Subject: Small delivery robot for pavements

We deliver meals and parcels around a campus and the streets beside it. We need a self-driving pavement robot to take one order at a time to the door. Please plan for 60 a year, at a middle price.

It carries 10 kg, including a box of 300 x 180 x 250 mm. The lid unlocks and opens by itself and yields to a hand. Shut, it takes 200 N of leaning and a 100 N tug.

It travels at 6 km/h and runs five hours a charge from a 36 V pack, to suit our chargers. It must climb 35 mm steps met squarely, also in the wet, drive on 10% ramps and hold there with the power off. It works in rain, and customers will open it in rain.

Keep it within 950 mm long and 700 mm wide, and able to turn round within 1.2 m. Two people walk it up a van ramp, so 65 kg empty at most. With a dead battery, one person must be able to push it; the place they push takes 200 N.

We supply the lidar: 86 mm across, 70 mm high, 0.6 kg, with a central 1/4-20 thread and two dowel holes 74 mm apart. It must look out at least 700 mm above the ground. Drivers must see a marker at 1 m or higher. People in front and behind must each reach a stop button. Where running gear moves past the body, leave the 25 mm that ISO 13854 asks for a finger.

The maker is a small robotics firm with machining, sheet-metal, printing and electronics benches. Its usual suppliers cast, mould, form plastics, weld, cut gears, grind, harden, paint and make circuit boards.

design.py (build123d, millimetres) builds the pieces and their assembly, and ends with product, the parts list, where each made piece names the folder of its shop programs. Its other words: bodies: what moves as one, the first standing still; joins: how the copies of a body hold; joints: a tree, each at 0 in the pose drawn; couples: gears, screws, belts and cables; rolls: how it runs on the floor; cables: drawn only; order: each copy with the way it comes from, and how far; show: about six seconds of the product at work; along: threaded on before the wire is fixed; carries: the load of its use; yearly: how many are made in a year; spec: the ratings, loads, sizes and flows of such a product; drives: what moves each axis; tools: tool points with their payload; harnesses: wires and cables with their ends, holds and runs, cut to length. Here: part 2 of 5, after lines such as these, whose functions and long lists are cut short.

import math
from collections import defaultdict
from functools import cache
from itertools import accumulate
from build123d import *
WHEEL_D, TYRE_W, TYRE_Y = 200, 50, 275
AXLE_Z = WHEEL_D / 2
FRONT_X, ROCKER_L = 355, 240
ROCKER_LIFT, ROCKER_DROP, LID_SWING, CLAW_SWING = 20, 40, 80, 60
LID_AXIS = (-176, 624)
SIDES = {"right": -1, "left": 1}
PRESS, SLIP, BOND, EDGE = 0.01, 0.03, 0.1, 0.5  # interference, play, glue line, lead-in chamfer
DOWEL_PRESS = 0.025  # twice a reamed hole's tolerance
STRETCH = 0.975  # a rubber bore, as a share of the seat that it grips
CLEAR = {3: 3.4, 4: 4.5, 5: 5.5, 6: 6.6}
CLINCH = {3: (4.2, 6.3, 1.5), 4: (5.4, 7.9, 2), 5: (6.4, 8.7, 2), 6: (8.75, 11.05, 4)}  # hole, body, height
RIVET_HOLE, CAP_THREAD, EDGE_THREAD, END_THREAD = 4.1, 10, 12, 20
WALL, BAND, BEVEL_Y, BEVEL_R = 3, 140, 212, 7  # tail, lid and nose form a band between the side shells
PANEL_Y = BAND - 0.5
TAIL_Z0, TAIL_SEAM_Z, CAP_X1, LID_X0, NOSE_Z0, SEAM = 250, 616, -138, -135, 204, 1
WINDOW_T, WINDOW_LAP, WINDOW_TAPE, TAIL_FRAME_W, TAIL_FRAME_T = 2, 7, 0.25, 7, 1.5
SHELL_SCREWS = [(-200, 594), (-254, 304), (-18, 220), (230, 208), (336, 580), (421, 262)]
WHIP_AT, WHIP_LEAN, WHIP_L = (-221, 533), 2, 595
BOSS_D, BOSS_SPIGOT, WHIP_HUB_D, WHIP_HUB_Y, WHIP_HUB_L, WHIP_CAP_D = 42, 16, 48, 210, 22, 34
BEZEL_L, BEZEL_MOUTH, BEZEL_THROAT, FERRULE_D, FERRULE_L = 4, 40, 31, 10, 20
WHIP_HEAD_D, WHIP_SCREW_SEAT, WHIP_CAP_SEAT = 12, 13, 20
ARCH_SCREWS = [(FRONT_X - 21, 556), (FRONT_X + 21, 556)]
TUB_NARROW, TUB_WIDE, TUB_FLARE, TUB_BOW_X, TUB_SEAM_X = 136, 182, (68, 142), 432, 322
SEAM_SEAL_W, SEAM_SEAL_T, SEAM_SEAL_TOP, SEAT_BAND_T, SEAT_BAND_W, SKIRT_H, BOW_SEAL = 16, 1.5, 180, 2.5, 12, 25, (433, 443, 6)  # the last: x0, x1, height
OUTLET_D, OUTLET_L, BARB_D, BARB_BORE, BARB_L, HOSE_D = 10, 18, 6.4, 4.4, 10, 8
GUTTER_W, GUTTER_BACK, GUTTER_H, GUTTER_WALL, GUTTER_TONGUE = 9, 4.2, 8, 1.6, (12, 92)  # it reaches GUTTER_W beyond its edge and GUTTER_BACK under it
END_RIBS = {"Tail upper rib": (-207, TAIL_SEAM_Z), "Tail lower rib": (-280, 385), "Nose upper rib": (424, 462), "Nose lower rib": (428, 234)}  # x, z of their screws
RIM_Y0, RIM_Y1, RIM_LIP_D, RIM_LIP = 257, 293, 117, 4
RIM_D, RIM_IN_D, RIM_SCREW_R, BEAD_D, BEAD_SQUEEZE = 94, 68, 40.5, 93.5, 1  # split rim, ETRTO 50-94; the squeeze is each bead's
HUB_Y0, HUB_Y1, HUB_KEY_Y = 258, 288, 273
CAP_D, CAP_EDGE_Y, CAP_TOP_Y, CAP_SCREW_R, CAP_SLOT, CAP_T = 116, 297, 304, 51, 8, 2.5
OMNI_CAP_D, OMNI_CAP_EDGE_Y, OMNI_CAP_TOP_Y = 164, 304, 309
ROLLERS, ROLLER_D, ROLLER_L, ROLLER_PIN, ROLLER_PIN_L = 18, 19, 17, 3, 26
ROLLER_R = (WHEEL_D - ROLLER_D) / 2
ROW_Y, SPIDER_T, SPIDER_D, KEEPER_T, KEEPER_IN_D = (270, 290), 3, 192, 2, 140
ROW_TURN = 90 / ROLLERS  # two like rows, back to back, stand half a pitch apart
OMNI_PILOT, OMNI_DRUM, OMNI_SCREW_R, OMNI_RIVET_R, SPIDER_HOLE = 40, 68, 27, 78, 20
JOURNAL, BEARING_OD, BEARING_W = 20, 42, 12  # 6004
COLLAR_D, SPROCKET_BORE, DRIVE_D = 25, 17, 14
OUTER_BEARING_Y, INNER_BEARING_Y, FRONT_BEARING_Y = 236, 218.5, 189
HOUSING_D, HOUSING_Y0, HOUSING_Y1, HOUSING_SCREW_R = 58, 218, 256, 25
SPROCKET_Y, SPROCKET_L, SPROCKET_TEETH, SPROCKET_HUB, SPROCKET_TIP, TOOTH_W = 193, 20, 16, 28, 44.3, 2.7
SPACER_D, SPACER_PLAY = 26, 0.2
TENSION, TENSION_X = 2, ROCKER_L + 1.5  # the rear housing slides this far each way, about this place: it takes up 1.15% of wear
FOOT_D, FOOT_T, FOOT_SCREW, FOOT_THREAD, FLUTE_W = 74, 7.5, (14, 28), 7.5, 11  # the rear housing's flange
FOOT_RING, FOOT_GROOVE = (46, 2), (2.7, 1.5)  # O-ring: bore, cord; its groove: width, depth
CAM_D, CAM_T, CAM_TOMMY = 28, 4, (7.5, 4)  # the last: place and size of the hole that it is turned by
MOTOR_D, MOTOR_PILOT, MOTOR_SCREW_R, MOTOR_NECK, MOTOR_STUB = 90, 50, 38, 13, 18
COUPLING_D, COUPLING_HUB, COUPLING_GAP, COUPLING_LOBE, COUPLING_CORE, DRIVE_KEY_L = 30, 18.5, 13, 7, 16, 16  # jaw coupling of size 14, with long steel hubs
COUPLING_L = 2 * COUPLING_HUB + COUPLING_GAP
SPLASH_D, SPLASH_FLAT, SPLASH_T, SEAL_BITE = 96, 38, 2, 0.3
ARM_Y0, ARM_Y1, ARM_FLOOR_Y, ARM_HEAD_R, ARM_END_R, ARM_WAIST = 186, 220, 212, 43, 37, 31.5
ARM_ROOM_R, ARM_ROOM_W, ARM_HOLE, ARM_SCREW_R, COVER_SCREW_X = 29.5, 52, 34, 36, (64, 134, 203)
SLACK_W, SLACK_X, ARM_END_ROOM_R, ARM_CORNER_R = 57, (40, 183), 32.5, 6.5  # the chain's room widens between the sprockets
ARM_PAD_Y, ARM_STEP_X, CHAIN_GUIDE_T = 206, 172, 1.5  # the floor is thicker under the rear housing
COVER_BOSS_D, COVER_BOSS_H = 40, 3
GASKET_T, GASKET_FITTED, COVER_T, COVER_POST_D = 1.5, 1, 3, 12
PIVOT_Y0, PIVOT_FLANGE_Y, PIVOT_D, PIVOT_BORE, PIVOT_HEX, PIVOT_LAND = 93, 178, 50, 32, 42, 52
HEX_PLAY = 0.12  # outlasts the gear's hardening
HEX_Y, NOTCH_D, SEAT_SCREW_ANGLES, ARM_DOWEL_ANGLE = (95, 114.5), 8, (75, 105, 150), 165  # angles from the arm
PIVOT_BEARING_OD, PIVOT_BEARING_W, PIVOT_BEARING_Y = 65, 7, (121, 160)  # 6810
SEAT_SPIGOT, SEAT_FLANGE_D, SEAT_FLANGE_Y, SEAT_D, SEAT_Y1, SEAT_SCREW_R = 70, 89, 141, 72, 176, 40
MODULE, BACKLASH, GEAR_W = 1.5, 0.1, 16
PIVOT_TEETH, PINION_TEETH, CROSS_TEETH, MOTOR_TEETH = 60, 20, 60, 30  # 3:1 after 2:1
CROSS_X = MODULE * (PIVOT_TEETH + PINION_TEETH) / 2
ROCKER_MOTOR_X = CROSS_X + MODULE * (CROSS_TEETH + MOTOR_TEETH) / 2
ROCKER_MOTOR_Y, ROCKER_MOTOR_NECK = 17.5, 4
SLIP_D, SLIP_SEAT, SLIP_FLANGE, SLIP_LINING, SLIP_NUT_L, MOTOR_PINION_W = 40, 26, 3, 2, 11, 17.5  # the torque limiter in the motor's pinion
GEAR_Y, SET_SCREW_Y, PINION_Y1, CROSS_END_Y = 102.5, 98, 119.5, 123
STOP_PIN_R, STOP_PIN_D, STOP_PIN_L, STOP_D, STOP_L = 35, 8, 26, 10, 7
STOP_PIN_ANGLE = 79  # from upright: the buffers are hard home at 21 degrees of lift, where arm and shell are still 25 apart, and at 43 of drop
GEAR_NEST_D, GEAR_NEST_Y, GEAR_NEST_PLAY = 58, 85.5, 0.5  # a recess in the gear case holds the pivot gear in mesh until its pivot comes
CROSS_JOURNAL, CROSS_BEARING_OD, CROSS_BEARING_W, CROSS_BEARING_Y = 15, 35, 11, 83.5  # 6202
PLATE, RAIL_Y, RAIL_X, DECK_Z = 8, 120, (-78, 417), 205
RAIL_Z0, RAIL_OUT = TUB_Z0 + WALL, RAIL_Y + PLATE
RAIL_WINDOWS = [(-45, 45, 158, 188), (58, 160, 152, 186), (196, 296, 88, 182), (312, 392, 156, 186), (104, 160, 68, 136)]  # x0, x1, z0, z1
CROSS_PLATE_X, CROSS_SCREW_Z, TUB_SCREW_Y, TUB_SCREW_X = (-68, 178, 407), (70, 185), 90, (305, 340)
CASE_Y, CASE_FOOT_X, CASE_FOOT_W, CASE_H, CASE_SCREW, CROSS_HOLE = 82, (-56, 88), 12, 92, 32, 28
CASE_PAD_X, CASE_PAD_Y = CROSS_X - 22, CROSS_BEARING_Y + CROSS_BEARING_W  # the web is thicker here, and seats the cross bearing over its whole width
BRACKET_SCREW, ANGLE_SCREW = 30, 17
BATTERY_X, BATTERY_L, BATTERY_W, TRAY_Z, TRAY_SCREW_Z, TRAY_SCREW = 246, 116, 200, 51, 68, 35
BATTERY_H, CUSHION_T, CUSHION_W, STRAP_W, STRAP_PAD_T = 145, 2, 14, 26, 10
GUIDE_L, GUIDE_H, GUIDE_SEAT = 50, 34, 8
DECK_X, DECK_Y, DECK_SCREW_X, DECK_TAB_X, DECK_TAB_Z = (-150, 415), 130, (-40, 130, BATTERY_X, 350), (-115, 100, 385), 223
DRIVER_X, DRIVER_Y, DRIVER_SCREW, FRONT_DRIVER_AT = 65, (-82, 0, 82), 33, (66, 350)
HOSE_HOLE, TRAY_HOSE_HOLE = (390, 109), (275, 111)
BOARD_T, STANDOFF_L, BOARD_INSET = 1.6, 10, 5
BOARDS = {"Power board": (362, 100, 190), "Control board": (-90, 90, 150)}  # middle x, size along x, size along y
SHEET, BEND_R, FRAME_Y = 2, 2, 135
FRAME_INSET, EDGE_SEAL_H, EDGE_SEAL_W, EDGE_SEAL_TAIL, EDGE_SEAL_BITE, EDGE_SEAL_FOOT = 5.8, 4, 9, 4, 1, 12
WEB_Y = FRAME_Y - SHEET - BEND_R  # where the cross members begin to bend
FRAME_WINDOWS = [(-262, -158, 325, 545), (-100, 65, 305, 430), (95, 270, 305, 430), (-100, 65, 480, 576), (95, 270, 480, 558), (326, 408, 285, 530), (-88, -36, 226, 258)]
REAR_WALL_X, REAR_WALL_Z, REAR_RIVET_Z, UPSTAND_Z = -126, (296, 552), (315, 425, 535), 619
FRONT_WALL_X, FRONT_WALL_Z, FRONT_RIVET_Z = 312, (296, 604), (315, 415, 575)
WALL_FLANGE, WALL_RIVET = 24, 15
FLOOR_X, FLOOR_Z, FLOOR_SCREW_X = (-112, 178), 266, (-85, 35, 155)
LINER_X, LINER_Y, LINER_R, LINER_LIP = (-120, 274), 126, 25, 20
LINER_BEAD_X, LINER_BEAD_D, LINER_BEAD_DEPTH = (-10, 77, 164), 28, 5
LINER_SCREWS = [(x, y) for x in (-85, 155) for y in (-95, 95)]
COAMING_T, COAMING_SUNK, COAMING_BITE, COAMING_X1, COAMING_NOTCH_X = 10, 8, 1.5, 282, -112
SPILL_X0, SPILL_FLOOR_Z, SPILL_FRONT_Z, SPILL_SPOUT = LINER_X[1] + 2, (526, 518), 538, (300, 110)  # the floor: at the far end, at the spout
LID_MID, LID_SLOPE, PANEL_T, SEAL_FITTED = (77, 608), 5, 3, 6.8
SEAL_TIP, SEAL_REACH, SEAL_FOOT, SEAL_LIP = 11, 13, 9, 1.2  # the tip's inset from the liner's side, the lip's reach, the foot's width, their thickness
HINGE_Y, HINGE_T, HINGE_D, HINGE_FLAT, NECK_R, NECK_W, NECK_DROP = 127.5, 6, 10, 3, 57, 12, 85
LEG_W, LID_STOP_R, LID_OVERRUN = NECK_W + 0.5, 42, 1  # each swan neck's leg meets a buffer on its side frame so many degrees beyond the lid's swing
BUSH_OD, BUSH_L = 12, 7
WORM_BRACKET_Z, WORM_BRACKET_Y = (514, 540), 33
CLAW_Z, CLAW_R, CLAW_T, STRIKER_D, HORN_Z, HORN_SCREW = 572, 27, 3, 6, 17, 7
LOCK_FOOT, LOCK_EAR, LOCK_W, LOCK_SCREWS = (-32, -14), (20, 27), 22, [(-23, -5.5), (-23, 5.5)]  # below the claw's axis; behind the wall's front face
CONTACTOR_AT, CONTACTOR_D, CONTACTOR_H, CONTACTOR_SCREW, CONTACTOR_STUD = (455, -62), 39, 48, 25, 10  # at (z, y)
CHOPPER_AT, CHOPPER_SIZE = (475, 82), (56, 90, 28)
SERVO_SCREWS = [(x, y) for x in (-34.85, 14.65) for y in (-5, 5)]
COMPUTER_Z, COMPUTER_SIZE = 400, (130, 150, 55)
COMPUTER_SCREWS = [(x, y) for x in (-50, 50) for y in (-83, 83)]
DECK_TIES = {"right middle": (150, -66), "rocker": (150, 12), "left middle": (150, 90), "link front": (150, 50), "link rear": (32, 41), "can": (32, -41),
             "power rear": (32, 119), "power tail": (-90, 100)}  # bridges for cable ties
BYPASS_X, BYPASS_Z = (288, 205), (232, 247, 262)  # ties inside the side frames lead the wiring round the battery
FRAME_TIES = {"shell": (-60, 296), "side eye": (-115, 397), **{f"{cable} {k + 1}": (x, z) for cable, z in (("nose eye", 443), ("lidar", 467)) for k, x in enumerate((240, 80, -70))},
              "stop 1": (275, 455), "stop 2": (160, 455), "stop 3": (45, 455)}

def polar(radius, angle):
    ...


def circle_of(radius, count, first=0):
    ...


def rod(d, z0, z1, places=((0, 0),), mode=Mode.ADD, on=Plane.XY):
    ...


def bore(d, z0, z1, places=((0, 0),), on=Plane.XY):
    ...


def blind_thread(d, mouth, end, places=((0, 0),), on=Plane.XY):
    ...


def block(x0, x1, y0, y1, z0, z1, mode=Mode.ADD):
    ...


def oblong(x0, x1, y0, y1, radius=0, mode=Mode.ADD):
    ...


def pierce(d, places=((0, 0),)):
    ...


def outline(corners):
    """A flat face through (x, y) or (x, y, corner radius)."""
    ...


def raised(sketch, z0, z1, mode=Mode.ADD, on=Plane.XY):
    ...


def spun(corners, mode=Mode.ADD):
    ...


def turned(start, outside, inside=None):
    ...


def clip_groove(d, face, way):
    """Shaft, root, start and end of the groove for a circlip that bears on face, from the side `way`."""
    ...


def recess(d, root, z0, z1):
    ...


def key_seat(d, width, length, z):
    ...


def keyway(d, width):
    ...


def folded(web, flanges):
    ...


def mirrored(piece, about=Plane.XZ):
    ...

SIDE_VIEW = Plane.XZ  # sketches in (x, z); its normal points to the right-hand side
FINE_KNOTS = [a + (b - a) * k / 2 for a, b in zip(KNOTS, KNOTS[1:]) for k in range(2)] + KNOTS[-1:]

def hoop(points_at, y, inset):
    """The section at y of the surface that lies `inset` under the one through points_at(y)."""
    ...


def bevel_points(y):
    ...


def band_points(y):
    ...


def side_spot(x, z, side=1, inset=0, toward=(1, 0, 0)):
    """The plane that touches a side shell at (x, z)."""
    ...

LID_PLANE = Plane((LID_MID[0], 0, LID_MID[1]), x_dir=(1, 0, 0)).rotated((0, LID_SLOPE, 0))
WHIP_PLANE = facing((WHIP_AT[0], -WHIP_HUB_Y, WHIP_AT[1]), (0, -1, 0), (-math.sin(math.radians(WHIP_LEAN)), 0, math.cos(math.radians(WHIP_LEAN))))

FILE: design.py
WHIP_HUB = (0, [(WHIP_HUB_D, WHIP_HUB_L)])


def make_whip_boss():
    foot = Plane(WHIP_PLANE.location.inverse() * side_spot(*WHIP_AT, -1).location)
    with BuildPart() as boss:
        rod(BOSS_D, foot.origin.Z - 10, 0)
        split(bisect_by=foot)
        rod(BOSS_SPIGOT, foot.origin.Z - 7, -1)
        bore(7, -14, 0)  # for an M6 insert
    return boss.part


def make_whip_hub():
    with BuildPart() as hub:
        turned(*WHIP_HUB)
        bore(CLEAR[6], 0, WHIP_HUB_L)
        bore(WHIP_HEAD_D, WHIP_SCREW_SEAT, WHIP_HUB_L)
        bore(WHIP_CAP_D + 3 * BOND, WHIP_CAP_SEAT, WHIP_HUB_L)
        bore(FERRULE_D, WHIP_HUB_D / 2 - 1, WHIP_HUB_D, [(0, WHIP_HUB_L / 2)], Plane.YZ)
        blind_thread(6, WHIP_HUB_D, WHIP_HUB_D / 2 - EDGE_THREAD, [(0, WHIP_HUB_L / 2)], Plane.YZ)
    return hub.part


def make_whip_bezel():
    with BuildPart() as bezel:
        spun([(BEZEL_THROAT / 2, 0), (WHIP_HUB_D / 2, 0), (WHIP_HUB_D / 2, BEZEL_L, 1.5), (BEZEL_MOUTH / 2, BEZEL_L), (BEZEL_THROAT / 2, 1)])
    return bezel.part


def make_whip_cap():
    with BuildPart() as cap:
        rod(WHIP_CAP_D, 0, WINDOW_T)
    return cap.part


# ================================================================ wheels
RIM_SPLIT_Y = RIM_Y1 - RIM_LIP
RIM = (RIM_Y0, [(RIM_LIP_D, RIM_Y0 + RIM_LIP), (RIM_D, RIM_SPLIT_Y)], [(RIM_IN_D, HUB_Y0), (JOURNAL, HUB_Y1), (RIM_IN_D, RIM_SPLIT_Y)])
OMNI_HUB = (HUB_Y0, [(OMNI_PILOT - 0.2, ROW_Y[0] + SPIDER_T / 2), (OMNI_DRUM, ROW_Y[1] - SPIDER_T / 2), (OMNI_PILOT - 0.2, ROW_Y[1] + SPIDER_T / 2)], [(JOURNAL, HUB_Y1), (32, ROW_Y[1] + SPIDER_T / 2)])
CAP_SCREWS = circle_of(CAP_SCREW_R, 3)
RIM_CAP_SCREWS, RIM_SCREWS = circle_of(RIM_SCREW_R, 3), circle_of(RIM_SCREW_R, 6, 30)
RIM_WEB_Y = HUB_Y0 + 5


def rim_pockets():
    """Three spokes stay behind the cap's slots"""
    with BuildSketch() as pockets:
        Circle(RIM_IN_D / 2 - 1)
        Circle(18, mode=Mode.SUBTRACT)
        with PolarLocations(30, 3):
            Rectangle(40, CAP_SLOT, mode=Mode.SUBTRACT)
        fillet(pockets.vertices(), 6.5)
    return pockets.sketch


def make_rim():
    with BuildPart() as rim:
        turned(*RIM)
        raised(rim_pockets(), RIM_WEB_Y, HUB_Y1, Mode.SUBTRACT)
        keyway(JOURNAL, 6)
        blind_thread(4, RIM_SPLIT_Y, RIM_SPLIT_Y - CAP_THREAD, RIM_CAP_SCREWS + RIM_SCREWS)
    return rim.part


def make_rim_flange():
    """The tyre is pushed onto the rim; this loose flange then clamps its beads"""
    with BuildPart() as flange:
        with BuildSketch():
            Circle(RIM_LIP_D / 2)
            pierce(RIM_IN_D)
            pierce(CLEAR[4], RIM_CAP_SCREWS + RIM_SCREWS)
        extrude(amount=RIM_LIP)
    return flange.part


def make_tyre():
    r, half, lip = WHEEL_D / 2, TYRE_W / 2, RIM_LIP_D / 2 + 0.2
    beads = RIM_SPLIT_Y + BEAD_SQUEEZE, RIM_Y0 + RIM_LIP - BEAD_SQUEEZE
    with BuildPart() as tyre:
        with BuildSketch(Plane.XZ):
            with BuildLine():
                tread = ThreePointArc((r - half, TYRE_Y - half), (r, TYRE_Y), (r - half, TYRE_Y + half))
                outer = TangentArc(tread @ 1, (lip, TYRE_Y + half - 4), tangent=(-1, 0))
                inner = TangentArc(tread @ 0, (lip, TYRE_Y - half + 4), tangent=(-1, 0))
                Polyline(outer @ 1, (lip, beads[0]), (BEAD_D / 2, beads[0]), (BEAD_D / 2, beads[1]), (lip, beads[1]), inner @ 1)
            make_face()
        revolve(axis=Axis.Z)
    return tyre.part


def wheel_cap(d, skirt, edge, top, seat, screw_r, slot_end, flare, blend):
    """A shallow dome with a three-armed slot, whose sides curve into its flared ends; a screw sits on a lug under each arm."""
    r = d / 2
    with BuildPart() as cap:
        with BuildSketch(Plane.XZ):
            with BuildLine():
                TangentArc((0, top), (r, edge), tangent=(1, 0))
                TangentArc((0, top - CAP_T), (r - CAP_T, edge - CAP_T + 0.5), tangent=(1, 0))
                Polyline((r, edge), (r, skirt), (r - CAP_T, skirt), (r - CAP_T, edge - CAP_T + 0.5))
                Line((0, top), (0, top - CAP_T))
            make_face()
        revolve(axis=Axis.Z)
        with BuildSketch(Plane.XY.offset(seat)):
            with PolarLocations((screw_r + CAP_SCREW_R) / 2 + 1, 3):
                RectangleRounded(12 + CAP_SCREW_R - screw_r, flare + 6, 2)
            Circle(r - 1, mode=Mode.INTERSECT)
        extrude(amount=top - (top - edge) * (min(CAP_SCREW_R + 8, r) / r) ** 2 - seat)
        slot = outline([(0, -CAP_SLOT / 2), (CAP_SCREW_R - 2, -CAP_SLOT / 2, blend), (slot_end, -flare / 2), (slot_end, flare / 2), (CAP_SCREW_R - 2, CAP_SLOT / 2, blend), (0, CAP_SLOT / 2)])
        with BuildSketch(Plane.XY.offset(seat + 2)) as star:
            with PolarLocations(0, 3):
                add(slot)
            fillet(star.vertices().sort_by_distance((0, 0, 0))[:3], 14)
        extrude(amount=top - seat, mode=Mode.SUBTRACT)
        bore(CLEAR[4], seat, top, circle_of(screw_r, 3))
    return cap.part


def make_wheel_cap():
    return wheel_cap(CAP_D, RIM_Y1, CAP_EDGE_Y, CAP_TOP_Y, RIM_Y1, RIM_SCREW_R, CAP_D / 2 + 1, 24, 18)


def make_omni_cap():
    return wheel_cap(OMNI_CAP_D, OMNI_CAP_EDGE_Y - 3.5, OMNI_CAP_EDGE_Y, OMNI_CAP_TOP_Y, ROW_Y[1] + SPIDER_T / 2, CAP_SCREW_R, CAP_SCREW_R + 5, 17, 10)


def make_omni_hub():
    with BuildPart() as hub:
        turned(*OMNI_HUB)
        keyway(JOURNAL, 6)
        bore(5, ROW_Y[0], ROW_Y[1], circle_of(OMNI_SCREW_R, 6))
    return hub.part


OMNI_RIVETS = circle_of(OMNI_RIVET_R, ROLLERS, -ROW_TURN)  # one at the root of each tooth, behind the cap


def roller_disc():
    with BuildSketch() as disc:
        Circle(SPIDER_D / 2)
        with PolarLocations(ROLLER_R, ROLLERS, ROW_TURN):
            RectangleRounded(ROLLER_D + 1.6, ROLLER_L + 0.6, 1.5, mode=Mode.SUBTRACT)
        pierce(RIVET_HOLE, OMNI_RIVETS)
    return disc.sketch


def make_omni_spider():
    with BuildPart() as spider:
        with BuildSketch():
            add(roller_disc())
            with PolarLocations(ROLLER_R, ROLLERS, ROW_TURN):  # slots for the rollers' axles
                Rectangle(ROLLER_PIN - 4 * PRESS, ROLLER_PIN_L + 0.3, mode=Mode.SUBTRACT)
            pierce(OMNI_PILOT)
            pierce(CLEAR[5], circle_of(OMNI_SCREW_R, 6))
            pierce(CLINCH[4][0], CAP_SCREWS)
            pierce(SPIDER_HOLE, circle_of(50, 3, 40) + circle_of(50, 3, 80))
        extrude(amount=SPIDER_T)
    return spider.part


def make_omni_keeper():
    with BuildPart() as keeper:
        with BuildSketch():
            add(roller_disc())
            pierce(KEEPER_IN_D)
        extrude(amount=KEEPER_T)
    return keeper.part


def make_roller():
    with BuildPart() as roller:
        with BuildSketch(Plane.XZ):
            with BuildLine():
                crown = ThreePointArc((ROLLER_D / 2 - 1.2, -ROLLER_L / 2), (ROLLER_D / 2, 0), (ROLLER_D / 2 - 1.2, ROLLER_L / 2))
                Polyline(crown @ 1, (ROLLER_PIN / 2 + 0.05, ROLLER_L / 2), (ROLLER_PIN / 2 + 0.05, -ROLLER_L / 2), crown @ 0)
            make_face()
        revolve(axis=Axis.Z)
    return roller.part


# ================================================================ shafts and their housings
COLLAR_Y = OUTER_BEARING_Y + BEARING_W
WHEEL_END = [(JOURNAL + PRESS, COLLAR_Y), (COLLAR_D, HUB_Y0), (JOURNAL - SLIP, HUB_Y1 - 0.5)]
WHEEL_KEY, SPROCKET_KEY = (JOURNAL, 6, 20, HUB_KEY_Y), (SPROCKET_BORE, 5, DRIVE_KEY_L, SPROCKET_Y + SPROCKET_L / 2)  # shaft, width, length of the seat, place
MIDDLE_COUPLING_Y, FRONT_COUPLING_Y = CASE_Y + MOTOR_NECK + COUPLING_L, RAIL_Y + MOTOR_NECK + COUPLING_L  # their outer ends
SPROCKET_SEAT = (SPROCKET_BORE - SLIP, SPROCKET_Y + SPROCKET_L)
ROCKER_CLIPS = [(JOURNAL, INNER_BEARING_Y, -1), (SPROCKET_BORE, SPROCKET_Y, -1)]
PINION_Y0 = CROSS_BEARING_Y + CROSS_BEARING_W
SHAFTS = {  # profile, circlips, keys
    "Rear shaft": ((ARM_Y0 + 1.5, [SPROCKET_SEAT, *WHEEL_END]), ROCKER_CLIPS, [WHEEL_KEY, SPROCKET_KEY]),
    "Middle shaft": ((MIDDLE_COUPLING_Y - MOTOR_STUB, [(DRIVE_D - SLIP, MIDDLE_COUPLING_Y), SPROCKET_SEAT, *WHEEL_END]), ROCKER_CLIPS, [WHEEL_KEY, SPROCKET_KEY, (DRIVE_D, 5, DRIVE_KEY_L, MIDDLE_COUPLING_Y - MOTOR_STUB / 2)]),
    "Front shaft": ((FRONT_COUPLING_Y - MOTOR_STUB, [(DRIVE_D - SLIP, FRONT_COUPLING_Y), *WHEEL_END]), [(JOURNAL, FRONT_BEARING_Y, -1)], [WHEEL_KEY, (DRIVE_D, 5, DRIVE_KEY_L, FRONT_COUPLING_Y - MOTOR_STUB / 2)]),
    "Cross shaft": ((-CROSS_END_Y, [(DRIVE_D - SLIP, 0.5 - PINION_Y0), (CROSS_JOURNAL + PRESS, -CROSS_BEARING_Y), (JOURNAL - SLIP, GEAR_W / 2), (24, CROSS_BEARING_Y - 4),
                                    (JOURNAL, CROSS_BEARING_Y), (CROSS_JOURNAL + PRESS, PINION_Y0 - 0.5), (DRIVE_D - SLIP, CROSS_END_Y)]),
                    [(JOURNAL, -GEAR_W / 2, -1), (DRIVE_D, -PINION_Y1, -1), (DRIVE_D, PINION_Y1, 1)], [(JOURNAL, 6, 22, 0), (DRIVE_D, 5, 23, -107), (DRIVE_D, 5, 23, 107)])}
SEAT_BORE = BEARING_OD - PRESS
HOUSING = (HOUSING_Y0, [(HOUSING_D - 0.05, HOUSING_Y1)], [(SEAT_BORE, INNER_BEARING_Y + BEARING_W), (37, OUTER_BEARING_Y), (SEAT_BORE, HOUSING_Y1)])
REAR_HOUSING = (HOUSING_Y0, [(FOOT_D, HOUSING_Y0 + FOOT_T), (HOUSING_D, HOUSING_Y1)], HOUSING[2])
FOOT_SCREWS = [(u * FOOT_SCREW[0], v * FOOT_SCREW[1]) for u in (-1, 1) for v in (-1, 1)]
FRONT_HOUSING = (RAIL_OUT - 4, [(MOTOR_PILOT - SLIP, RAIL_OUT), (88, RAIL_OUT + PLATE), (HOUSING_D, HOUSING_Y1)],
                 [(BEARING_OD + 2, FRONT_BEARING_Y), (SEAT_BORE, FRONT_BEARING_Y + BEARING_W), (37, OUTER_BEARING_Y), (SEAT_BORE, HOUSING_Y1)])
PIVOT = (PIVOT_Y0, [(PIVOT_HEX - 1, HEX_Y[0]), (PIVOT_D - 2, HEX_Y[1]), (PIVOT_D + PRESS, PIVOT_BEARING_Y[1] + PIVOT_BEARING_W), (PIVOT_LAND, PIVOT_FLANGE_Y), (2 * ARM_HEAD_R, ARM_Y0), (2 * ARM_ROOM_R - SLIP, ARM_Y0 + 2)],
         [(PIVOT_BORE, ARM_Y0 + 2)])
PIVOT_SEAT = (PIVOT_BEARING_Y[0], [(SEAT_SPIGOT - SLIP, RAIL_OUT), (SEAT_FLANGE_D, SEAT_FLANGE_Y), (SEAT_D, SEAT_Y1)],
              [(PIVOT_BEARING_OD - PRESS, PIVOT_BEARING_Y[0] + PIVOT_BEARING_W), (61, PIVOT_BEARING_Y[1]), (PIVOT_BEARING_OD - PRESS, SEAT_Y1)])
MOTOR_SCREWS, HOUSING_SCREWS, ARM_SCREWS = circle_of(MOTOR_SCREW_R, 4, 45), circle_of(HOUSING_SCREW_R, 4), circle_of(ARM_SCREW_R, 6)
SEAT_SCREWS = [polar(SEAT_SCREW_R, s * angle) for angle in SEAT_SCREW_ANGLES for s in (-1, 1)]
ARM_DOWEL = [polar(ARM_SCREW_R, ARM_DOWEL_ANGLE)]
PIVOT_CLIP = (PIVOT_D, PIVOT_BEARING_Y[0], -1)  # behind the inner bearing: it keeps the rocker on the robot
SPACERS = {name: (start, [(outside, end)], [(shaft + SPACER_PLAY, end)]) for name, shaft, outside, start, end in (
    ("Pivot spacer", PIVOT_D, PIVOT_D + 4.5, PIVOT_BEARING_Y[0] + PIVOT_BEARING_W, PIVOT_BEARING_Y[1]),
    ("Wheel spacer", JOURNAL, SPACER_D, INNER_BEARING_Y + BEARING_W, OUTER_BEARING_Y),
    ("Front spacer", JOURNAL, SPACER_D, FRONT_BEARING_Y + BEARING_W, OUTER_BEARING_Y))}


def make_shaft(name):
    profile, clips, keys = SHAFTS[name]
    end = profile[1][-1][1]
    with BuildPart() as shaft:
        turned(*profile)
        for clip in clips:
            recess(*clip_groove(*clip))
        for key in keys:
            key_seat(*key)
        if name == "Cross shaft":
            bore(6.1, end - 2, end)  # for the angle sensor's magnet
        else:
            blind_thread(8, end, end - END_THREAD)
    return shaft.part


def make_wheel_housing():
    with BuildPart() as housing:
        turned(*HOUSING)
        blind_thread(4, HOUSING_Y0, HOUSING_Y0 + EDGE_THREAD, HOUSING_SCREWS)
    return housing.part


def foot_slots(width):
    with BuildSketch() as slots:
        with Locations(*FOOT_SCREWS):
            SlotCenterToCenter(2 * TENSION, width)
    return slots.sketch


def foot_groove():
    with BuildSketch() as groove:
        Circle(FOOT_RING[0] / 2 + FOOT_GROOVE[0])
        pierce(FOOT_RING[0])
    return groove.sketch


def make_rear_housing():
    """It slides on the arm to tension the chain. Its slots lie outside its O-ring, and its screws are turned from the wheel's side."""
    with BuildPart() as housing:
        turned(*REAR_HOUSING)
        raised(foot_slots(FLUTE_W), HOUSING_Y0 + FOOT_T, HOUSING_Y1, Mode.SUBTRACT)
        raised(foot_slots(CLEAR[5]), HOUSING_Y0, HOUSING_Y0 + FOOT_T, Mode.SUBTRACT)
        raised(foot_groove(), HOUSING_Y0, HOUSING_Y0 + FOOT_GROOVE[1], Mode.SUBTRACT)
    return housing.part


def make_front_housing():
    with BuildPart() as housing:
        turned(*FRONT_HOUSING)
        bore(CLEAR[5], RAIL_OUT, RAIL_OUT + PLATE, MOTOR_SCREWS)
        bore(NOTCH_D, 0, HOUSING_D, [(0, FRONT_COUPLING_Y - MOTOR_STUB / 2)], Plane.YZ)  # way in for the coupling's set screw; it opens inside the bow
    return housing.part


def make_splash_ring():
    with BuildPart() as washer:
        rod(SPLASH_D, 0, SPLASH_T)
        bore(STRETCH * HOUSING_D, 0, SPLASH_T)
        block(SPLASH_FLAT, SPLASH_D, -SPLASH_D, SPLASH_D, 0, SPLASH_T, Mode.SUBTRACT)  # clear of the bow's round corner
    return washer.part


def flange_notches():
    """The seat's screws and their driver pass the pivot's flange here."""
    with BuildSketch() as notches:
        for screw in SEAT_SCREWS:
            SlotCenterPoint(Vector(screw) * 1.1, screw, NOTCH_D)
    return notches.sketch


def make_spacer(name):
    """It lies between two inner rings. The far ring stands on a tube while the shaft is pressed in, so that no balls are loaded."""
    with BuildPart() as spacer:
        turned(*SPACERS[name])
    return spacer.part

def make_pivot():
    with BuildPart() as pivot:
        turned(*PIVOT)
        recess(*clip_groove(*PIVOT_CLIP))
        with BuildSketch(Plane.XY.offset(PIVOT_Y0)):  # the hexagon that the gear drives
            Circle(PIVOT_D)
            RegularPolygon((PIVOT_HEX - HEX_PLAY) / 2, 6, major_radius=False, mode=Mode.SUBTRACT)
        extrude(amount=HEX_Y[1] - PIVOT_Y0, mode=Mode.SUBTRACT)
        raised(flange_notches(), PIVOT_FLANGE_Y, ARM_Y0, Mode.SUBTRACT)
        bore(5, PIVOT_FLANGE_Y, ARM_Y0, ARM_SCREWS)
        bore(5 - DOWEL_PRESS, PIVOT_FLANGE_Y, ARM_Y0, ARM_DOWEL)
    return pivot.part


def make_pivot_seat():
    with BuildPart() as seat:
        turned(*PIVOT_SEAT)
        bore(CLEAR[4], RAIL_OUT, SEAT_FLANGE_Y, SEAT_SCREWS)
    return seat.part


# ================================================================ rockers
COVER_SCREWS = [(x, 0) for x in COVER_SCREW_X]
COVER_Y = ARM_Y0 - GASKET_FITTED - COVER_T
CAM_X = TENSION_X - (FOOT_D + CAM_D) / 2
CAM_TURN = math.degrees(math.acos((ROCKER_L - TENSION_X) / TENSION))  # as set for a new chain
ARM_PAD_SCREWS = [(TENSION_X + x, y) for x, y in FOOT_SCREWS] + [(CAM_X, 0)]


def arm_outline():
    with BuildSketch() as arm:
        Circle(ARM_HEAD_R)
        with Locations((ROCKER_L, 0)):
            Circle(ARM_END_R)
        oblong(0, ROCKER_L, -ARM_WAIST, ARM_WAIST)
        fillet([v for v in arm.vertices() if abs(abs(v.Y) - ARM_WAIST) < 0.01], 50)
    return arm.sketch


def cover_outline(pivot_gap=0.5, hole=CLEAR[4]):
    with BuildSketch() as cover:
        add(arm_outline())
        oblong(-50, 33, -50, 50, mode=Mode.SUBTRACT)
        pierce(2 * (ARM_HEAD_R + pivot_gap))
        pierce(hole, COVER_SCREWS)
    return cover.sketch


def chain_room(deep=False):
    """Bosses for the screws stand between the chain's two runs. Its deep part ends before the rear housing's pad"""
    with BuildSketch() as room:
        Circle(ARM_ROOM_R)
        oblong(0, ROCKER_L / 2, -ARM_ROOM_W / 2, ARM_ROOM_W / 2)
        oblong(SLACK_X[0], SLACK_X[1] if deep else ROCKER_L, -SLACK_W / 2, SLACK_W / 2, ARM_CORNER_R)
        if not deep:
            with Locations((TENSION_X, 0)):
                Circle(ARM_END_ROOM_R)
        pierce(COVER_POST_D, COVER_SCREWS + [(ARM_SCREW_R, 0)])
    return room.sketch


def make_rocker_arm():
    with BuildPart() as arm:
        raised(arm_outline(), ARM_Y0, ARM_Y1)
        rod(COVER_POST_D - 1, ARM_Y0 - GASKET_FITTED, ARM_Y0, COVER_SCREWS)  # the cover tightens onto these
        raised(chain_room(), ARM_Y0, ARM_PAD_Y, Mode.SUBTRACT)
        raised(chain_room(deep=True), ARM_PAD_Y, ARM_FLOOR_Y, Mode.SUBTRACT)
        bore(HOUSING_D, HOUSING_Y0, ARM_Y1)  # the middle housing is bedded here in flange sealant
        block(ARM_STEP_X, ROCKER_L + ARM_END_R, -ARM_END_R, ARM_END_R, HOUSING_Y0, ARM_Y1, Mode.SUBTRACT)  # the rear housing's seat is open all round, and holds no water
        bore(ARM_HOLE, ARM_PAD_Y, ARM_Y1, [(0, 0), (TENSION_X, 0)])
        bore(CLEAR[4], ARM_FLOOR_Y, ARM_Y1, HOUSING_SCREWS)
        blind_thread(5, HOUSING_Y0, HOUSING_Y0 - FOOT_THREAD, ARM_PAD_SCREWS)
        bore(CLEAR[5], ARM_Y0, ARM_Y1, ARM_SCREWS)
        blind_thread(4, ARM_Y0 - GASKET_FITTED, ARM_Y0 + CAP_THREAD, COVER_SCREWS)
        bore(5 + SLIP, ARM_Y0, ARM_Y0 + 10, ARM_DOWEL)
    return arm.part


def make_chain_guide():
    """A nylon channel on two of the arm's bosses, shut in by the cover. The slack run may sag by 1.2% of its span, and then glides on this"""
    x0, x1, half, height = SLACK_X[0] + ARM_CORNER_R, SLACK_X[1] - ARM_CORNER_R, SLACK_W / 2 - BOND, ARM_FLOOR_Y - ARM_Y0
    with BuildPart() as guide:
        block(x0, x1, -half, half, 0, CHAIN_GUIDE_T)
        for side in SIDES.values():
            back, face, end = (side * (half - t) for t in (0, CHAIN_GUIDE_T, CHAIN_GUIDE_T - EDGE))
            raised(outline([(x0, back), (x1, back), (x1, end), (x1 - 5, face), (x0 + 5, face), (x0, end)]), 0, height)
        bore(COVER_POST_D + 2 * BOND, 0, CHAIN_GUIDE_T, COVER_SCREWS[:2])
    return guide.part


def make_tension_cam():
    """An eccentric that pushes the rear housing back, and once locked backs it against the chain's pull"""
    with BuildPart() as cam:
        rod(CAM_D, 0, CAM_T, [(TENSION, 0)])
        bore(CLEAR[5], 0, CAM_T)
        bore(CAM_TOMMY[1], 0, CAM_T, [(TENSION + CAM_TOMMY[0], 0)])
    return cam.part


def make_chain_cover():
    with BuildPart() as cover:
        raised(cover_outline(), COVER_Y, COVER_Y + COVER_T)
        rod(COVER_BOSS_D, COVER_Y - COVER_BOSS_H, COVER_Y, [(ROCKER_L, 0)])
    return cover.part


def make_cover_gasket():
    with BuildPart() as gasket:
        raised(cover_outline(-0.4, COVER_POST_D), 0, GASKET_T)  # it also bears on the pivot's flange
        bore(ARM_ROOM_W, 0, GASKET_T, [(ROCKER_L, 0)])
    return gasket.part


# ================================================================ gears
def tip_d(teeth):
    return MODULE * (teeth + 2)


GEAR_HUB_D = GEAR_NEST_D - GEAR_NEST_PLAY
STOP_PIN_HOLES = {side: polar(STOP_PIN_R, -side * STOP_PIN_ANGLE) for side in SIDES.values()}
GEARS = {  # teeth, blank, key width
    "Pivot gear": (PIVOT_TEETH, (GEAR_NEST_Y + GEAR_NEST_PLAY, [(GEAR_HUB_D, GEAR_Y), (tip_d(PIVOT_TEETH), GEAR_Y + GEAR_W)], [(PIVOT_HEX - 0.1, HEX_Y[1]), (PIVOT_D + 1, GEAR_Y + GEAR_W)]), None),
    "Cross pinion": (PINION_TEETH, (PINION_Y0, [(23, GEAR_Y - 1.5), (tip_d(PINION_TEETH), PINION_Y1)], [(DRIVE_D, PINION_Y1)]), 5),
    "Cross gear": (CROSS_TEETH, (-GEAR_W / 2, [(tip_d(CROSS_TEETH), GEAR_W / 2)], [(JOURNAL, GEAR_W / 2)]), 6),
    "Motor pinion": (MOTOR_TEETH, (0, [(tip_d(MOTOR_TEETH), MOTOR_PINION_W)], [(SLIP_SEAT + SLIP, MOTOR_PINION_W)]), None)}


def tooth_outline(teeth):
    """20 degree involute teeth, the first on +x; the blank's rim cuts their tips."""
    pitch_r, pressure = MODULE * teeth / 2, math.radians(20)
    base, root, tip = pitch_r * math.cos(pressure), pitch_r - 1.25 * MODULE, pitch_r + 1.1 * MODULE
    foot = max(base, root)

    def flank(r, k, way):
        roll = math.acos(min(base / r, 1))
        half = (math.pi * MODULE / 2 - BACKLASH) / (2 * pitch_r) + math.tan(pressure) - pressure - math.tan(roll) + roll
        return Vector(r, 0).rotate(Axis.Z, 360 * k / teeth + way * math.degrees(half))

    edges = []
    for k in range(teeth):
        edges += [Edge.make_three_point_arc(*(flank(r, k, way) for r in (foot, pitch_r, tip))) for way in (-1, 1)]
        edges += [Edge.make_line(flank(root, k, way), flank(foot, k, way)) for way in (-1, 1) if foot > root]
        edges += [Edge.make_line(flank(tip, k, -1), flank(tip, k, 1)), Edge.make_line(flank(root, k, 1), flank(root, k + 1, -1))]
    return Face(Wire(edges))


def make_gear(name):
    teeth, blank, key = GEARS[name]
    with BuildPart() as gear:
        turned(*blank)
        if key:
            keyway(blank[2][0][0], key)
        if name == "Pivot gear":
            with BuildSketch():
                RegularPolygon(PIVOT_HEX / 2, 6, major_radius=False, rotation=30)
            extrude(amount=RAIL_OUT, mode=Mode.SUBTRACT)
            bore(6, 0, GEAR_HUB_D, [(0, SET_SCREW_Y)], Plane.YZ)
            bore(STOP_PIN_D + SLIP, GEAR_Y, GEAR_Y + GEAR_W, STOP_PIN_HOLES.values())
        raised(tooth_outline(teeth), blank[0] - 1, blank[1][-1][1] + 1, Mode.INTERSECT)
    return gear.part


# ================================================================ chassis frame
def about(x, y, places):
    return [(x + u, y + v) for u, v in places]


CASE_SCREWS = [(x, s * CASE_SCREW) for x in CASE_FOOT_X for s in (-1, 1)]
CASE_DOWELS = [(x, 0) for x in CASE_FOOT_X]
CROSS_SCREWS = [(x, z) for x in CROSS_PLATE_X for z in CROSS_SCREW_Z]
TRAY_SCREWS = [(BATTERY_X + s * TRAY_SCREW, TRAY_SCREW_Z) for s in (-1, 1)]
GUIDE_SCREWS = [(BATTERY_X, TRAY_SCREW_Z)]
RAIL_SEAT_SCREWS = [(-x, AXLE_Z + z) for x, z in SEAT_SCREWS]
ANGLE_SCREWS = [(CROSS_X, AXLE_Z + s * ANGLE_SCREW) for s in (-1, 1)]
BRACKET_SCREWS = [(ROCKER_MOTOR_Y - PLATE / 2, AXLE_Z + s * BRACKET_SCREW) for s in (-1, 1)]


def rail_blank():
    with BuildSketch() as blank:
        oblong(*RAIL_X, RAIL_Z0, DECK_Z, 4)
        for window in RAIL_WINDOWS:
            oblong(*window, 10, Mode.SUBTRACT)
        pierce(24, [(CROSS_X, AXLE_Z)])
        with Locations((TUB_SEAM_X, RAIL_Z0)):  # the seam's seal and any water pass under here
            RectangleRounded(SEAM_SEAL_W + 3, 12, 3, mode=Mode.SUBTRACT)
    return blank.sketch


def make_rail():
    with BuildPart() as rail:
        raised(rail_blank(), 0, PLATE)
        bore(SEAT_SPIGOT, 0, PLATE, [(0, AXLE_Z)])
        bore(MOTOR_PILOT, 0, PLATE, [(FRONT_X, AXLE_Z)])
        bore(CLEAR[5], 0, PLATE, about(0, AXLE_Z, CASE_SCREWS) + about(FRONT_X, AXLE_Z, MOTOR_SCREWS) + CROSS_SCREWS)
        bore(5 + SLIP, 0, PLATE, about(0, AXLE_Z, CASE_DOWELS))
        bore(4, 0, PLATE, RAIL_SEAT_SCREWS + TRAY_SCREWS + GUIDE_SCREWS)
        bore(3, 0, PLATE, ANGLE_SCREWS)
        blind_thread(5, -DECK_Z, EDGE_THREAD - DECK_Z, [(x, PLATE / 2) for x in DECK_SCREW_X], Plane.XZ)
        blind_thread(5, -RAIL_Z0, -RAIL_Z0 - EDGE_THREAD, [(x, PLATE / 2) for x in TUB_SCREW_X], Plane.XZ)
    return rail.part


def cross_plate_blank(stock=0):
    with BuildSketch() as blank:
        oblong(-RAIL_Y - stock, RAIL_Y + stock, RAIL_Z0, DECK_Z)
        for side in SIDES.values():
            oblong(side * 28, side * 98, RAIL_Z0 + 24, DECK_Z - 18, 12, Mode.SUBTRACT)
    return blank.sketch


def make_cross_plate():
    with BuildPart() as plate:
        raised(cross_plate_blank(), 0, PLATE)
        bore(CLEAR[5], 0, PLATE, BRACKET_SCREWS)
        for side in SIDES.values():
            blind_thread(5, side * RAIL_Y, side * (RAIL_Y - EDGE_THREAD), [(z, PLATE / 2) for z in CROSS_SCREW_Z], Plane.YZ)
            blind_thread(5, -RAIL_Z0, -RAIL_Z0 - EDGE_THREAD, [(side * TUB_SCREW_Y, PLATE / 2)], Plane.XZ)
    return plate.part


def make_gear_case():
    """A bridge over the pivot gear that carries a middle motor and one end of the cross shaft."""
    with BuildPart() as case:
        block(CASE_FOOT_X[0] - CASE_FOOT_W / 2, CASE_FOOT_X[1] + CASE_FOOT_W / 2, -CASE_H / 2, CASE_H / 2, CASE_Y, RAIL_Y)
        block(CASE_FOOT_X[0] + CASE_FOOT_W / 2, CASE_FOOT_X[1] - CASE_FOOT_W / 2, -CASE_H, CASE_H, CASE_PAD_Y, RAIL_Y, Mode.SUBTRACT)
        block(CASE_FOOT_X[0] + CASE_FOOT_W / 2, CASE_PAD_X, -CASE_H, CASE_H, CASE_Y + PLATE, CASE_PAD_Y, Mode.SUBTRACT)
        bore(MOTOR_PILOT, CASE_Y, RAIL_Y)
        bore(GEAR_NEST_D, GEAR_NEST_Y, RAIL_Y)
        bore(CLEAR[5], CASE_Y, RAIL_Y, MOTOR_SCREWS)
        bore(CROSS_BEARING_OD - PRESS, CROSS_BEARING_Y, RAIL_Y, [(CROSS_X, 0)])
        bore(CROSS_HOLE, CASE_Y, RAIL_Y, [(CROSS_X, 0)])
        blind_thread(5, RAIL_Y, RAIL_Y - EDGE_THREAD, CASE_SCREWS)
        bore(5 - DOWEL_PRESS, RAIL_Y - 9, RAIL_Y, CASE_DOWELS)
    return case.part


BRACKET_FOOT = CROSS_PLATE_X[1] - PLATE / 2 - ROCKER_MOTOR_X


def bracket_outline(stock=0):
    return outline([(BRACKET_FOOT + stock, -42), (BRACKET_FOOT + stock, 42), (-42, 42, 14), (-42, -42, 14)])


def make_motor_bracket():
    with BuildPart() as bracket:
        raised(bracket_outline(), 0, PLATE)
        bore(MOTOR_PILOT, 0, PLATE)
        bore(CLEAR[5], 0, PLATE, MOTOR_SCREWS)
        bore(10, PLATE - 3, PLATE, MOTOR_SCREWS)
        blind_thread(5, BRACKET_FOOT, BRACKET_FOOT - CAP_THREAD, [(s * BRACKET_SCREW, PLATE / 2) for s in (-1, 1)], Plane.YZ)
    return bracket.part


def tie_bridges(places):
    """Two slots for a cable tie round a bundle that runs along x."""
    with Locations(*[(x, y + s * 4.5) for x, y in places for s in (-1, 1)]):
        SlotOverall(7, 3, mode=Mode.SUBTRACT)


def board_holes(name):
    _, length, width = BOARDS[name]
    return [(u * (length / 2 - BOARD_INSET), v * (width / 2 - BOARD_INSET)) for u in (-1, 1) for v in (-1, 0, 1)]


def side_folds(x0, x1, half, tip, holes, d):
    """Flanges on both edges y = -half and y = half; holes: (x, height)."""
    return [((x0, -half), (x1, -half), tip, [(x - x0, h, d) for x, h in holes]), ((x1, half), (x0, half), tip, [(x1 - x, h, d) for x, h in holes])]


def end_folds(x0, x1, half, tip):
    return [((x1, -half), (x1, half), tip), ((x0, half), (x0, -half), tip)]


def battery_tray():
    half, reach = RAIL_Y - SHEET - BEND_R, BATTERY_L / 2 - 1.5
    with BuildSketch() as web:
        oblong(-reach, reach, -half, half)
        pierce(50, [(0, -55), (0, 55)])
    return web.sketch, end_folds(-reach, reach, half - 14, 16) + side_folds(-reach, reach, half, 28, about(-BATTERY_X, -TRAY_Z, TRAY_SCREWS + GUIDE_SCREWS), CLEAR[4])


def make_battery_tray():
    return folded(*battery_tray())


def make_battery_cushion():
    """The pack stands on two of them."""
    with BuildPart() as cushion:
        with BuildSketch():
            RectangleRounded(BATTERY_L - 16, CUSHION_W, 3)
        extrude(amount=CUSHION_T)
    return cushion.part


def make_battery_guide():
    """It fills the room between the tray's side, z = 0, and the pack, and leads the pack in."""
    reach = RAIL_Y - SHEET - BATTERY_W / 2 - 0.5
    with BuildPart() as guide:
        raised(outline([(BEND_R, 0), (GUIDE_H, 0), (GUIDE_H, reach - 4), (GUIDE_H - 10, reach), (0, reach), (0, BEND_R)]), -GUIDE_L / 2, GUIDE_L / 2, on=Plane.YZ)
        for d, seat in ((CLEAR[4], 0), (9, GUIDE_SEAT)):
            bore(d, seat, reach, [(0, TRAY_SCREW_Z - TRAY_Z - SHEET)])
    return guide.part


def battery_strap():
    with BuildSketch() as web:
        oblong(-STRAP_W / 2, STRAP_W / 2, -WEB_Y, WEB_Y)
        pierce(CLEAR[5], [(0, s * (RAIL_Y + PLATE / 2)) for s in (-1, 1)])
    return web.sketch, end_folds(-STRAP_W / 2, STRAP_W / 2, WEB_Y, 12)


def make_battery_strap():
    return folded(*battery_strap())


def make_strap_pad():
    with BuildPart() as pad:
        with BuildSketch():
            RectangleRounded(STRAP_W, BATTERY_W - 16, 3)
        extrude(amount=STRAP_PAD_T)
    return pad.part


DECK_SCREWS = [(x, s * (RAIL_Y + PLATE / 2)) for x in DECK_SCREW_X for s in (-1, 1)]
DRIVER_NUTS = [(DRIVER_X, y + s * DRIVER_SCREW) for y in DRIVER_Y for s in (-1, 1)]
BOARD_POSTS = [p for name, (x, _, _) in BOARDS.items() for p in about(x, 0, board_holes(name))]


def deck():
    with BuildSketch() as web:
        oblong(*DECK_X, -DECK_Y, DECK_Y, 6)
        for x in DECK_TAB_X:
            oblong(x - 18, x + 18, -WEB_Y, WEB_Y)
        oblong(BATTERY_X - BATTERY_L / 2 - 1, BATTERY_X + BATTERY_L / 2 + 1, -BATTERY_W / 2 - 1, BATTERY_W / 2 + 1, 4, Mode.SUBTRACT)
        oblong(-30, 22, -112, 112, 12, Mode.SUBTRACT)  # the motors' cables come up here
        for side in SIDES.values():
            oblong(322, 372, side * 97, side * 117, 8, Mode.SUBTRACT)
        pierce(CLEAR[5], DECK_SCREWS)
        pierce(2 * HOSE_D, [(HOSE_HOLE[0], side * HOSE_HOLE[1]) for side in SIDES.values()])
        pierce(HOSE_D + 6, [TRAY_HOSE_HOLE])
        pierce(CLINCH[3][0], DRIVER_NUTS + BOARD_POSTS)
        tie_bridges(DECK_TIES.values())
    return web.sketch, [f for x in DECK_TAB_X for f in side_folds(x - 18, x + 18, WEB_Y, 32, [(x, DECK_TAB_Z - DECK_Z)], CLINCH[6][0])]


def make_deck():
    return folded(*deck())


def make_board(name):
    with BuildPart() as board:
        with BuildSketch():
            Rectangle(*BOARDS[name][1:])
            pierce(3.2, board_holes(name))
        extrude(amount=BOARD_T)
    return board.part


# ================================================================ body frame, cargo bay and lid
FLOOR_SCREWS = [(x, FLOOR_Z + WALL_RIVET) for x in FLOOR_SCREW_X]  # undone from inside the bay, to reach the drivers and the control board
WALL_RIVETS = [(REAR_WALL_X - WALL_RIVET, z) for z in REAR_RIVET_Z] + [(FRONT_WALL_X - WALL_RIVET, z) for z in FRONT_RIVET_Z]
REAR_WALL_NUTS = [(COMPUTER_Z + z, y) for y, z in COMPUTER_SCREWS] + [(z, WORM_BRACKET_Y) for z in WORM_BRACKET_Z]  # the walls are drawn in (z, y)
FRONT_DRIVER_NUTS = [(FRONT_DRIVER_AT[1] + k * DRIVER_SCREW, s * FRONT_DRIVER_AT[0]) for s in (-1, 1) for k in (-1, 1)]
SERVO_NUTS = [(CLAW_Z + z, y) for y, z in SERVO_SCREWS]
CONTACTOR_NUTS = about(*CONTACTOR_AT, circle_of(CONTACTOR_SCREW, 2))
CHOPPER_NUTS = about(*CHOPPER_AT, circle_of(DRIVER_SCREW, 2, 90))
LID_STOP_ANGLE = LID_SWING + LID_OVERRUN - NECK_DROP + math.degrees(math.asin((LEG_W + STOP_D) / 2 / LID_STOP_R))
LID_STOP = about(*LID_AXIS, [polar(LID_STOP_R, LID_STOP_ANGLE)])


def frame_outline(inset):
    edge = hoop(band_points, FRAME_Y, inset)
    with BuildSketch() as area:
        with BuildLine():
            Spline([(p.X, p.Z) for p in edge.positions([1 - k / 60 for k in range(60)])], periodic=True)
        make_face()
    return area.sketch


def edge_strip(y, outer, inner, longer=0):
    """The strip between two insets from the skin, from the tail's foot over the roof to the nose's."""
    curves = [hoop(band_points, y, inset).edge().geom_adaptor() for inset in (outer, inner)]
    runs = [[(p.X(), p.Z()) for p in map(curve.Value, [FINE_KNOTS[10] - (1 + longer) * EDGE_SEAL_FOOT, *FINE_KNOTS[10:49 + longer]])] for curve in curves]
    with BuildSketch() as strip:
        with BuildLine():
            for run, end in zip(runs, (0, -1)):
                Spline(run)
                Line(runs[0][end], runs[1][end])
        make_face()
    return strip.sketch


@cache
def make_left_edge_seal():
    """Stuck along a side frame, it is the floor of the long seam: tail, lid, arch and nose bear on its top, the shell's rim on its side and over its lip.
    Rain runs along it to both ends of the body."""
    with BuildPart() as seal:
        raised(edge_strip(PANEL_Y - SEAM, FRAME_INSET - EDGE_SEAL_H, FRAME_INSET + EDGE_SEAL_TAIL), EDGE - FRAME_Y, -FRAME_Y - EDGE_SEAL_W, on=SIDE_VIEW)
        raised(edge_strip(FRAME_Y, FRAME_INSET, FRAME_INSET + 2 * EDGE_SEAL_TAIL, 1), 1 - FRAME_Y, -FRAME_Y - SHEET, Mode.SUBTRACT, SIDE_VIEW)
        with BuildPart(mode=Mode.SUBTRACT):
            block(-400, 500, BAND + EDGE_SEAL_BITE, FRAME_Y + EDGE_SEAL_W + 1, 100, 700)
            add(Solid.make_loft([hoop(bevel_points, y, WALL - EDGE_SEAL_BITE) for y in (BAND, BAND + EDGE_SEAL_W)], ruled=True), mode=Mode.SUBTRACT)
    return seal.part


def make_right_edge_seal():
    return mirrored(make_left_edge_seal())


def make_side_frame():
    with BuildPart() as frame:
        with BuildSketch():
            add(frame_outline(FRAME_INSET))
            for window in FRAME_WINDOWS:
                oblong(*window, 14, Mode.SUBTRACT)
            pierce(CLINCH[4][0], SHELL_SCREWS + FLOOR_SCREWS)
            pierce(RIVET_HOLE, WALL_RIVETS)
            pierce(CLEAR[6], [(x, DECK_TAB_Z) for x in DECK_TAB_X])
            pierce(CLEAR[5], ARCH_SCREWS)
            pierce(CLEAR[4], END_RIBS.values())
            pierce(BUSH_OD - 0.06, [LID_AXIS])
            pierce(CLINCH[5][0], LID_STOP)
            tie_bridges([*FRAME_TIES.values(), *((x, z) for x in BYPASS_X for z in BYPASS_Z)])
        extrude(amount=SHEET, dir=(0, 0, 1))
    return frame.part


def rear_wall():
    with BuildSketch() as web:
        oblong(*REAR_WALL_Z, -WEB_Y, WEB_Y)
        oblong(REAR_WALL_Z[0], UPSTAND_Z, -LINER_Y, LINER_Y, 4)  # it rises between the hinge arms, behind the coaming
        pierce(CLINCH[4][0], REAR_WALL_NUTS)
    return web.sketch, side_folds(*REAR_WALL_Z, WEB_Y, WALL_FLANGE, [(z, WALL_RIVET) for z in REAR_RIVET_Z], RIVET_HOLE)


def make_rear_wall():
    return folded(*rear_wall())


def front_wall():
    with BuildSketch() as web:
        oblong(*FRONT_WALL_Z, -WEB_Y, WEB_Y)
        oblong(CLAW_Z - 10.3, CLAW_Z + 10.3, -30.6, 10.4, mode=Mode.SUBTRACT)  # standard servo case
        pierce(CLINCH[3][0], FRONT_DRIVER_NUTS + CHOPPER_NUTS)
        pierce(CLEAR[3], SERVO_NUTS)
        pierce(CLEAR[4], about(CLAW_Z, 0, LOCK_SCREWS))
        pierce(CLINCH[4][0], CONTACTOR_NUTS)
    return web.sketch, side_folds(*FRONT_WALL_Z, WEB_Y, WALL_FLANGE, [(z, WALL_RIVET) for z in FRONT_RIVET_Z], RIVET_HOLE)


def make_front_wall():
    return folded(*front_wall())


def cargo_floor():
    with BuildSketch() as web:
        oblong(*FLOOR_X, -WEB_Y, WEB_Y)
        pierce(64, [(x, y) for x in (-50, 35, 120) for y in (-45, 45)])
        pierce(CLINCH[5][0], LINER_SCREWS)
    return web.sketch, end_folds(*FLOOR_X, WEB_Y - 14, -12) + side_folds(*FLOOR_X, WEB_Y, WALL_FLANGE, [(x, WALL_RIVET) for x in FLOOR_SCREW_X], CLEAR[4])


def make_cargo_floor():
    return folded(*cargo_floor())


LINER_DROP = PANEL_T + SEAL_FITTED  # from the lid's ribs to the liner's rim
LINER_BEADS = [(x, side * (LINER_Y + LINER_BEAD_D / 2 - LINER_BEAD_DEPTH)) for x in LINER_BEAD_X for side in SIDES.values()]
COAMING_PLANE = Plane(Pos(0, 0, -LINER_DROP - COAMING_SUNK - COAMING_T / 2) * LID_PLANE.location).offset(-COAMING_T / 2)
SPILL_TIP = (*SPILL_SPOUT, SPILL_FLOOR_Z[1] - GUTTER_WALL - BARB_L)


def liner_body(inset=0):
    x0, x1, floor = LINER_X[0] + inset, LINER_X[1] - inset, FLOOR_Z + SHEET + inset
    with BuildPart() as body:
        with BuildSketch(Plane.XY.offset(floor)):
            oblong(x0, x1, inset - LINER_Y, LINER_Y - inset, LINER_R - inset)
        extrude(amount=400)
        split(bisect_by=LID_PLANE.offset(-LINER_DROP - inset), keep=Keep.BOTTOM)
        fillet([e for f in body.faces() if abs(f.normal_at().Z) > 0.9 for e in f.edges()], 8 - inset)
        bore(LINER_BEAD_D + 2 * inset, FLOOR_Z, 700, LINER_BEADS)  # beads keep the long walls flat
    return body.part


def liner_mouth():
    with BuildSketch() as mouth:
        oblong(LINER_X[0] + LINER_LIP, LINER_X[1] - LINER_LIP, LINER_LIP - LINER_Y, LINER_Y - LINER_LIP, 10)
    return mouth.sketch


def make_liner():
    with BuildPart() as liner:
        add(liner_body())
        add(liner_body(WALL), mode=Mode.SUBTRACT)
        raised(liner_mouth(), 500, 700, Mode.SUBTRACT)
        bore(CLEAR[6], FLOOR_Z, FLOOR_Z + 10, LINER_SCREWS)
    return liner.part


def make_coaming():
    """A collar of closed-cell foam, squeezed between the liner, the side frames and the rear wall. It falls forward, and sheds into the spill tray"""
    x0, bite = REAR_WALL_X - COAMING_BITE, COAMING_BITE
    with BuildSketch() as collar:
        oblong(COAMING_NOTCH_X, COAMING_X1, -FRAME_Y - bite, FRAME_Y + bite)
        oblong(x0, COAMING_NOTCH_X, -LINER_Y, LINER_Y)  # the hinge arms pass beside this
        oblong(LINER_X[0] + bite, LINER_X[1] - bite, bite - LINER_Y, LINER_Y - bite, LINER_R - bite, Mode.SUBTRACT)
        with Locations(*LINER_BEADS):
            Circle(LINER_BEAD_D / 2 + bite)
        oblong(x0, COAMING_X1, -FRAME_Y - bite, FRAME_Y + bite, mode=Mode.INTERSECT)
    with BuildPart() as coaming:
        raised(Pos(-LID_MID[0], 0) * collar.sketch, 0, COAMING_T)
    return coaming.part


def spill_body(inset=0):
    gap, (far, near), wall = BOND + inset, (z - GUTTER_WALL + inset for z in SPILL_FLOOR_Z), FRONT_WALL_X - SHEET
    flange = FRONT_WALL_X - WALL_FLANGE - gap
    half = [(SPILL_X0 + inset, FRAME_Y - gap), (flange, FRAME_Y - gap), (flange, FRAME_Y - SHEET - gap), (wall - gap, FRAME_Y - SHEET - gap, BEND_R + EDGE - inset)]
    with BuildPart() as body:
        raised(outline(half + [(x, -y, *r) for x, y, *r in half[::-1]]), near, FRONT_WALL_Z[1])
        raised(outline([(-FRAME_Y, near), (-FRAME_Y, far), (SPILL_SPOUT[1] - BARB_D, near)]), 0, FRONT_WALL_X, Mode.SUBTRACT, Plane.YZ)
    return body.part

def make_spill_tray():
    """It shuts the well under the lock, and is bedded in sealant against the front wall and both frames. Coins stay in it; a hose takes liquids out"""
    with BuildPart() as tray:
        add(spill_body())
        add(spill_body(GUTTER_WALL), mode=Mode.SUBTRACT)
        split(bisect_by=COAMING_PLANE.offset(COAMING_BITE), keep=Keep.BOTTOM)
        block(COAMING_X1, FRONT_WALL_X, -LINER_Y, LINER_Y, SPILL_FRONT_Z, FRONT_WALL_Z[1], Mode.SUBTRACT)
        rod(BARB_D, SPILL_TIP[2], SPILL_TIP[2] + BARB_L, [SPILL_SPOUT])
        bore(BARB_BORE, SPILL_TIP[2], SPILL_FLOOR_Z[1], [SPILL_SPOUT])
    return tray.part


def make_lid_panel():
    with BuildPart() as panel:
        with BuildSketch():
            oblong(-198, 210, -LINER_Y, LINER_Y, 12)
        extrude(amount=PANEL_T)
    return panel.part


def make_lid_seal():
    """A thin lip that leans outward, drawn as the shut lid bends it. It stands 11 high when free, and so follows a rim that is 3 high or low.
    Bent by 4 it pushes back with 4 N a metre, which is 1.2 N m at the hinge: the lid's weight shuts it."""
    def loop(inset, drop):
        with BuildSketch(Plane.XY.offset(-drop)) as plan:
            RectangleRounded(LINER_X[1] - LINER_X[0] - 2 * inset, 2 * (LINER_Y - inset), 32 - inset)
        return plan.sketch.face()

    root, depth, across = SEAL_TIP + SEAL_REACH, SEAL_FITTED + SEAL_BITE, 2 * SEAL_LIP
    with BuildPart() as seal:
        loft([loop(root, 0), loop(SEAL_TIP, depth)], ruled=True)
        extrude(loop(root + across - SEAL_FOOT, 0), amount=-SEAL_LIP)
        loft([loop(root + across, 0), loop(SEAL_TIP + across, depth)], ruled=True, mode=Mode.SUBTRACT)
    return seal.part
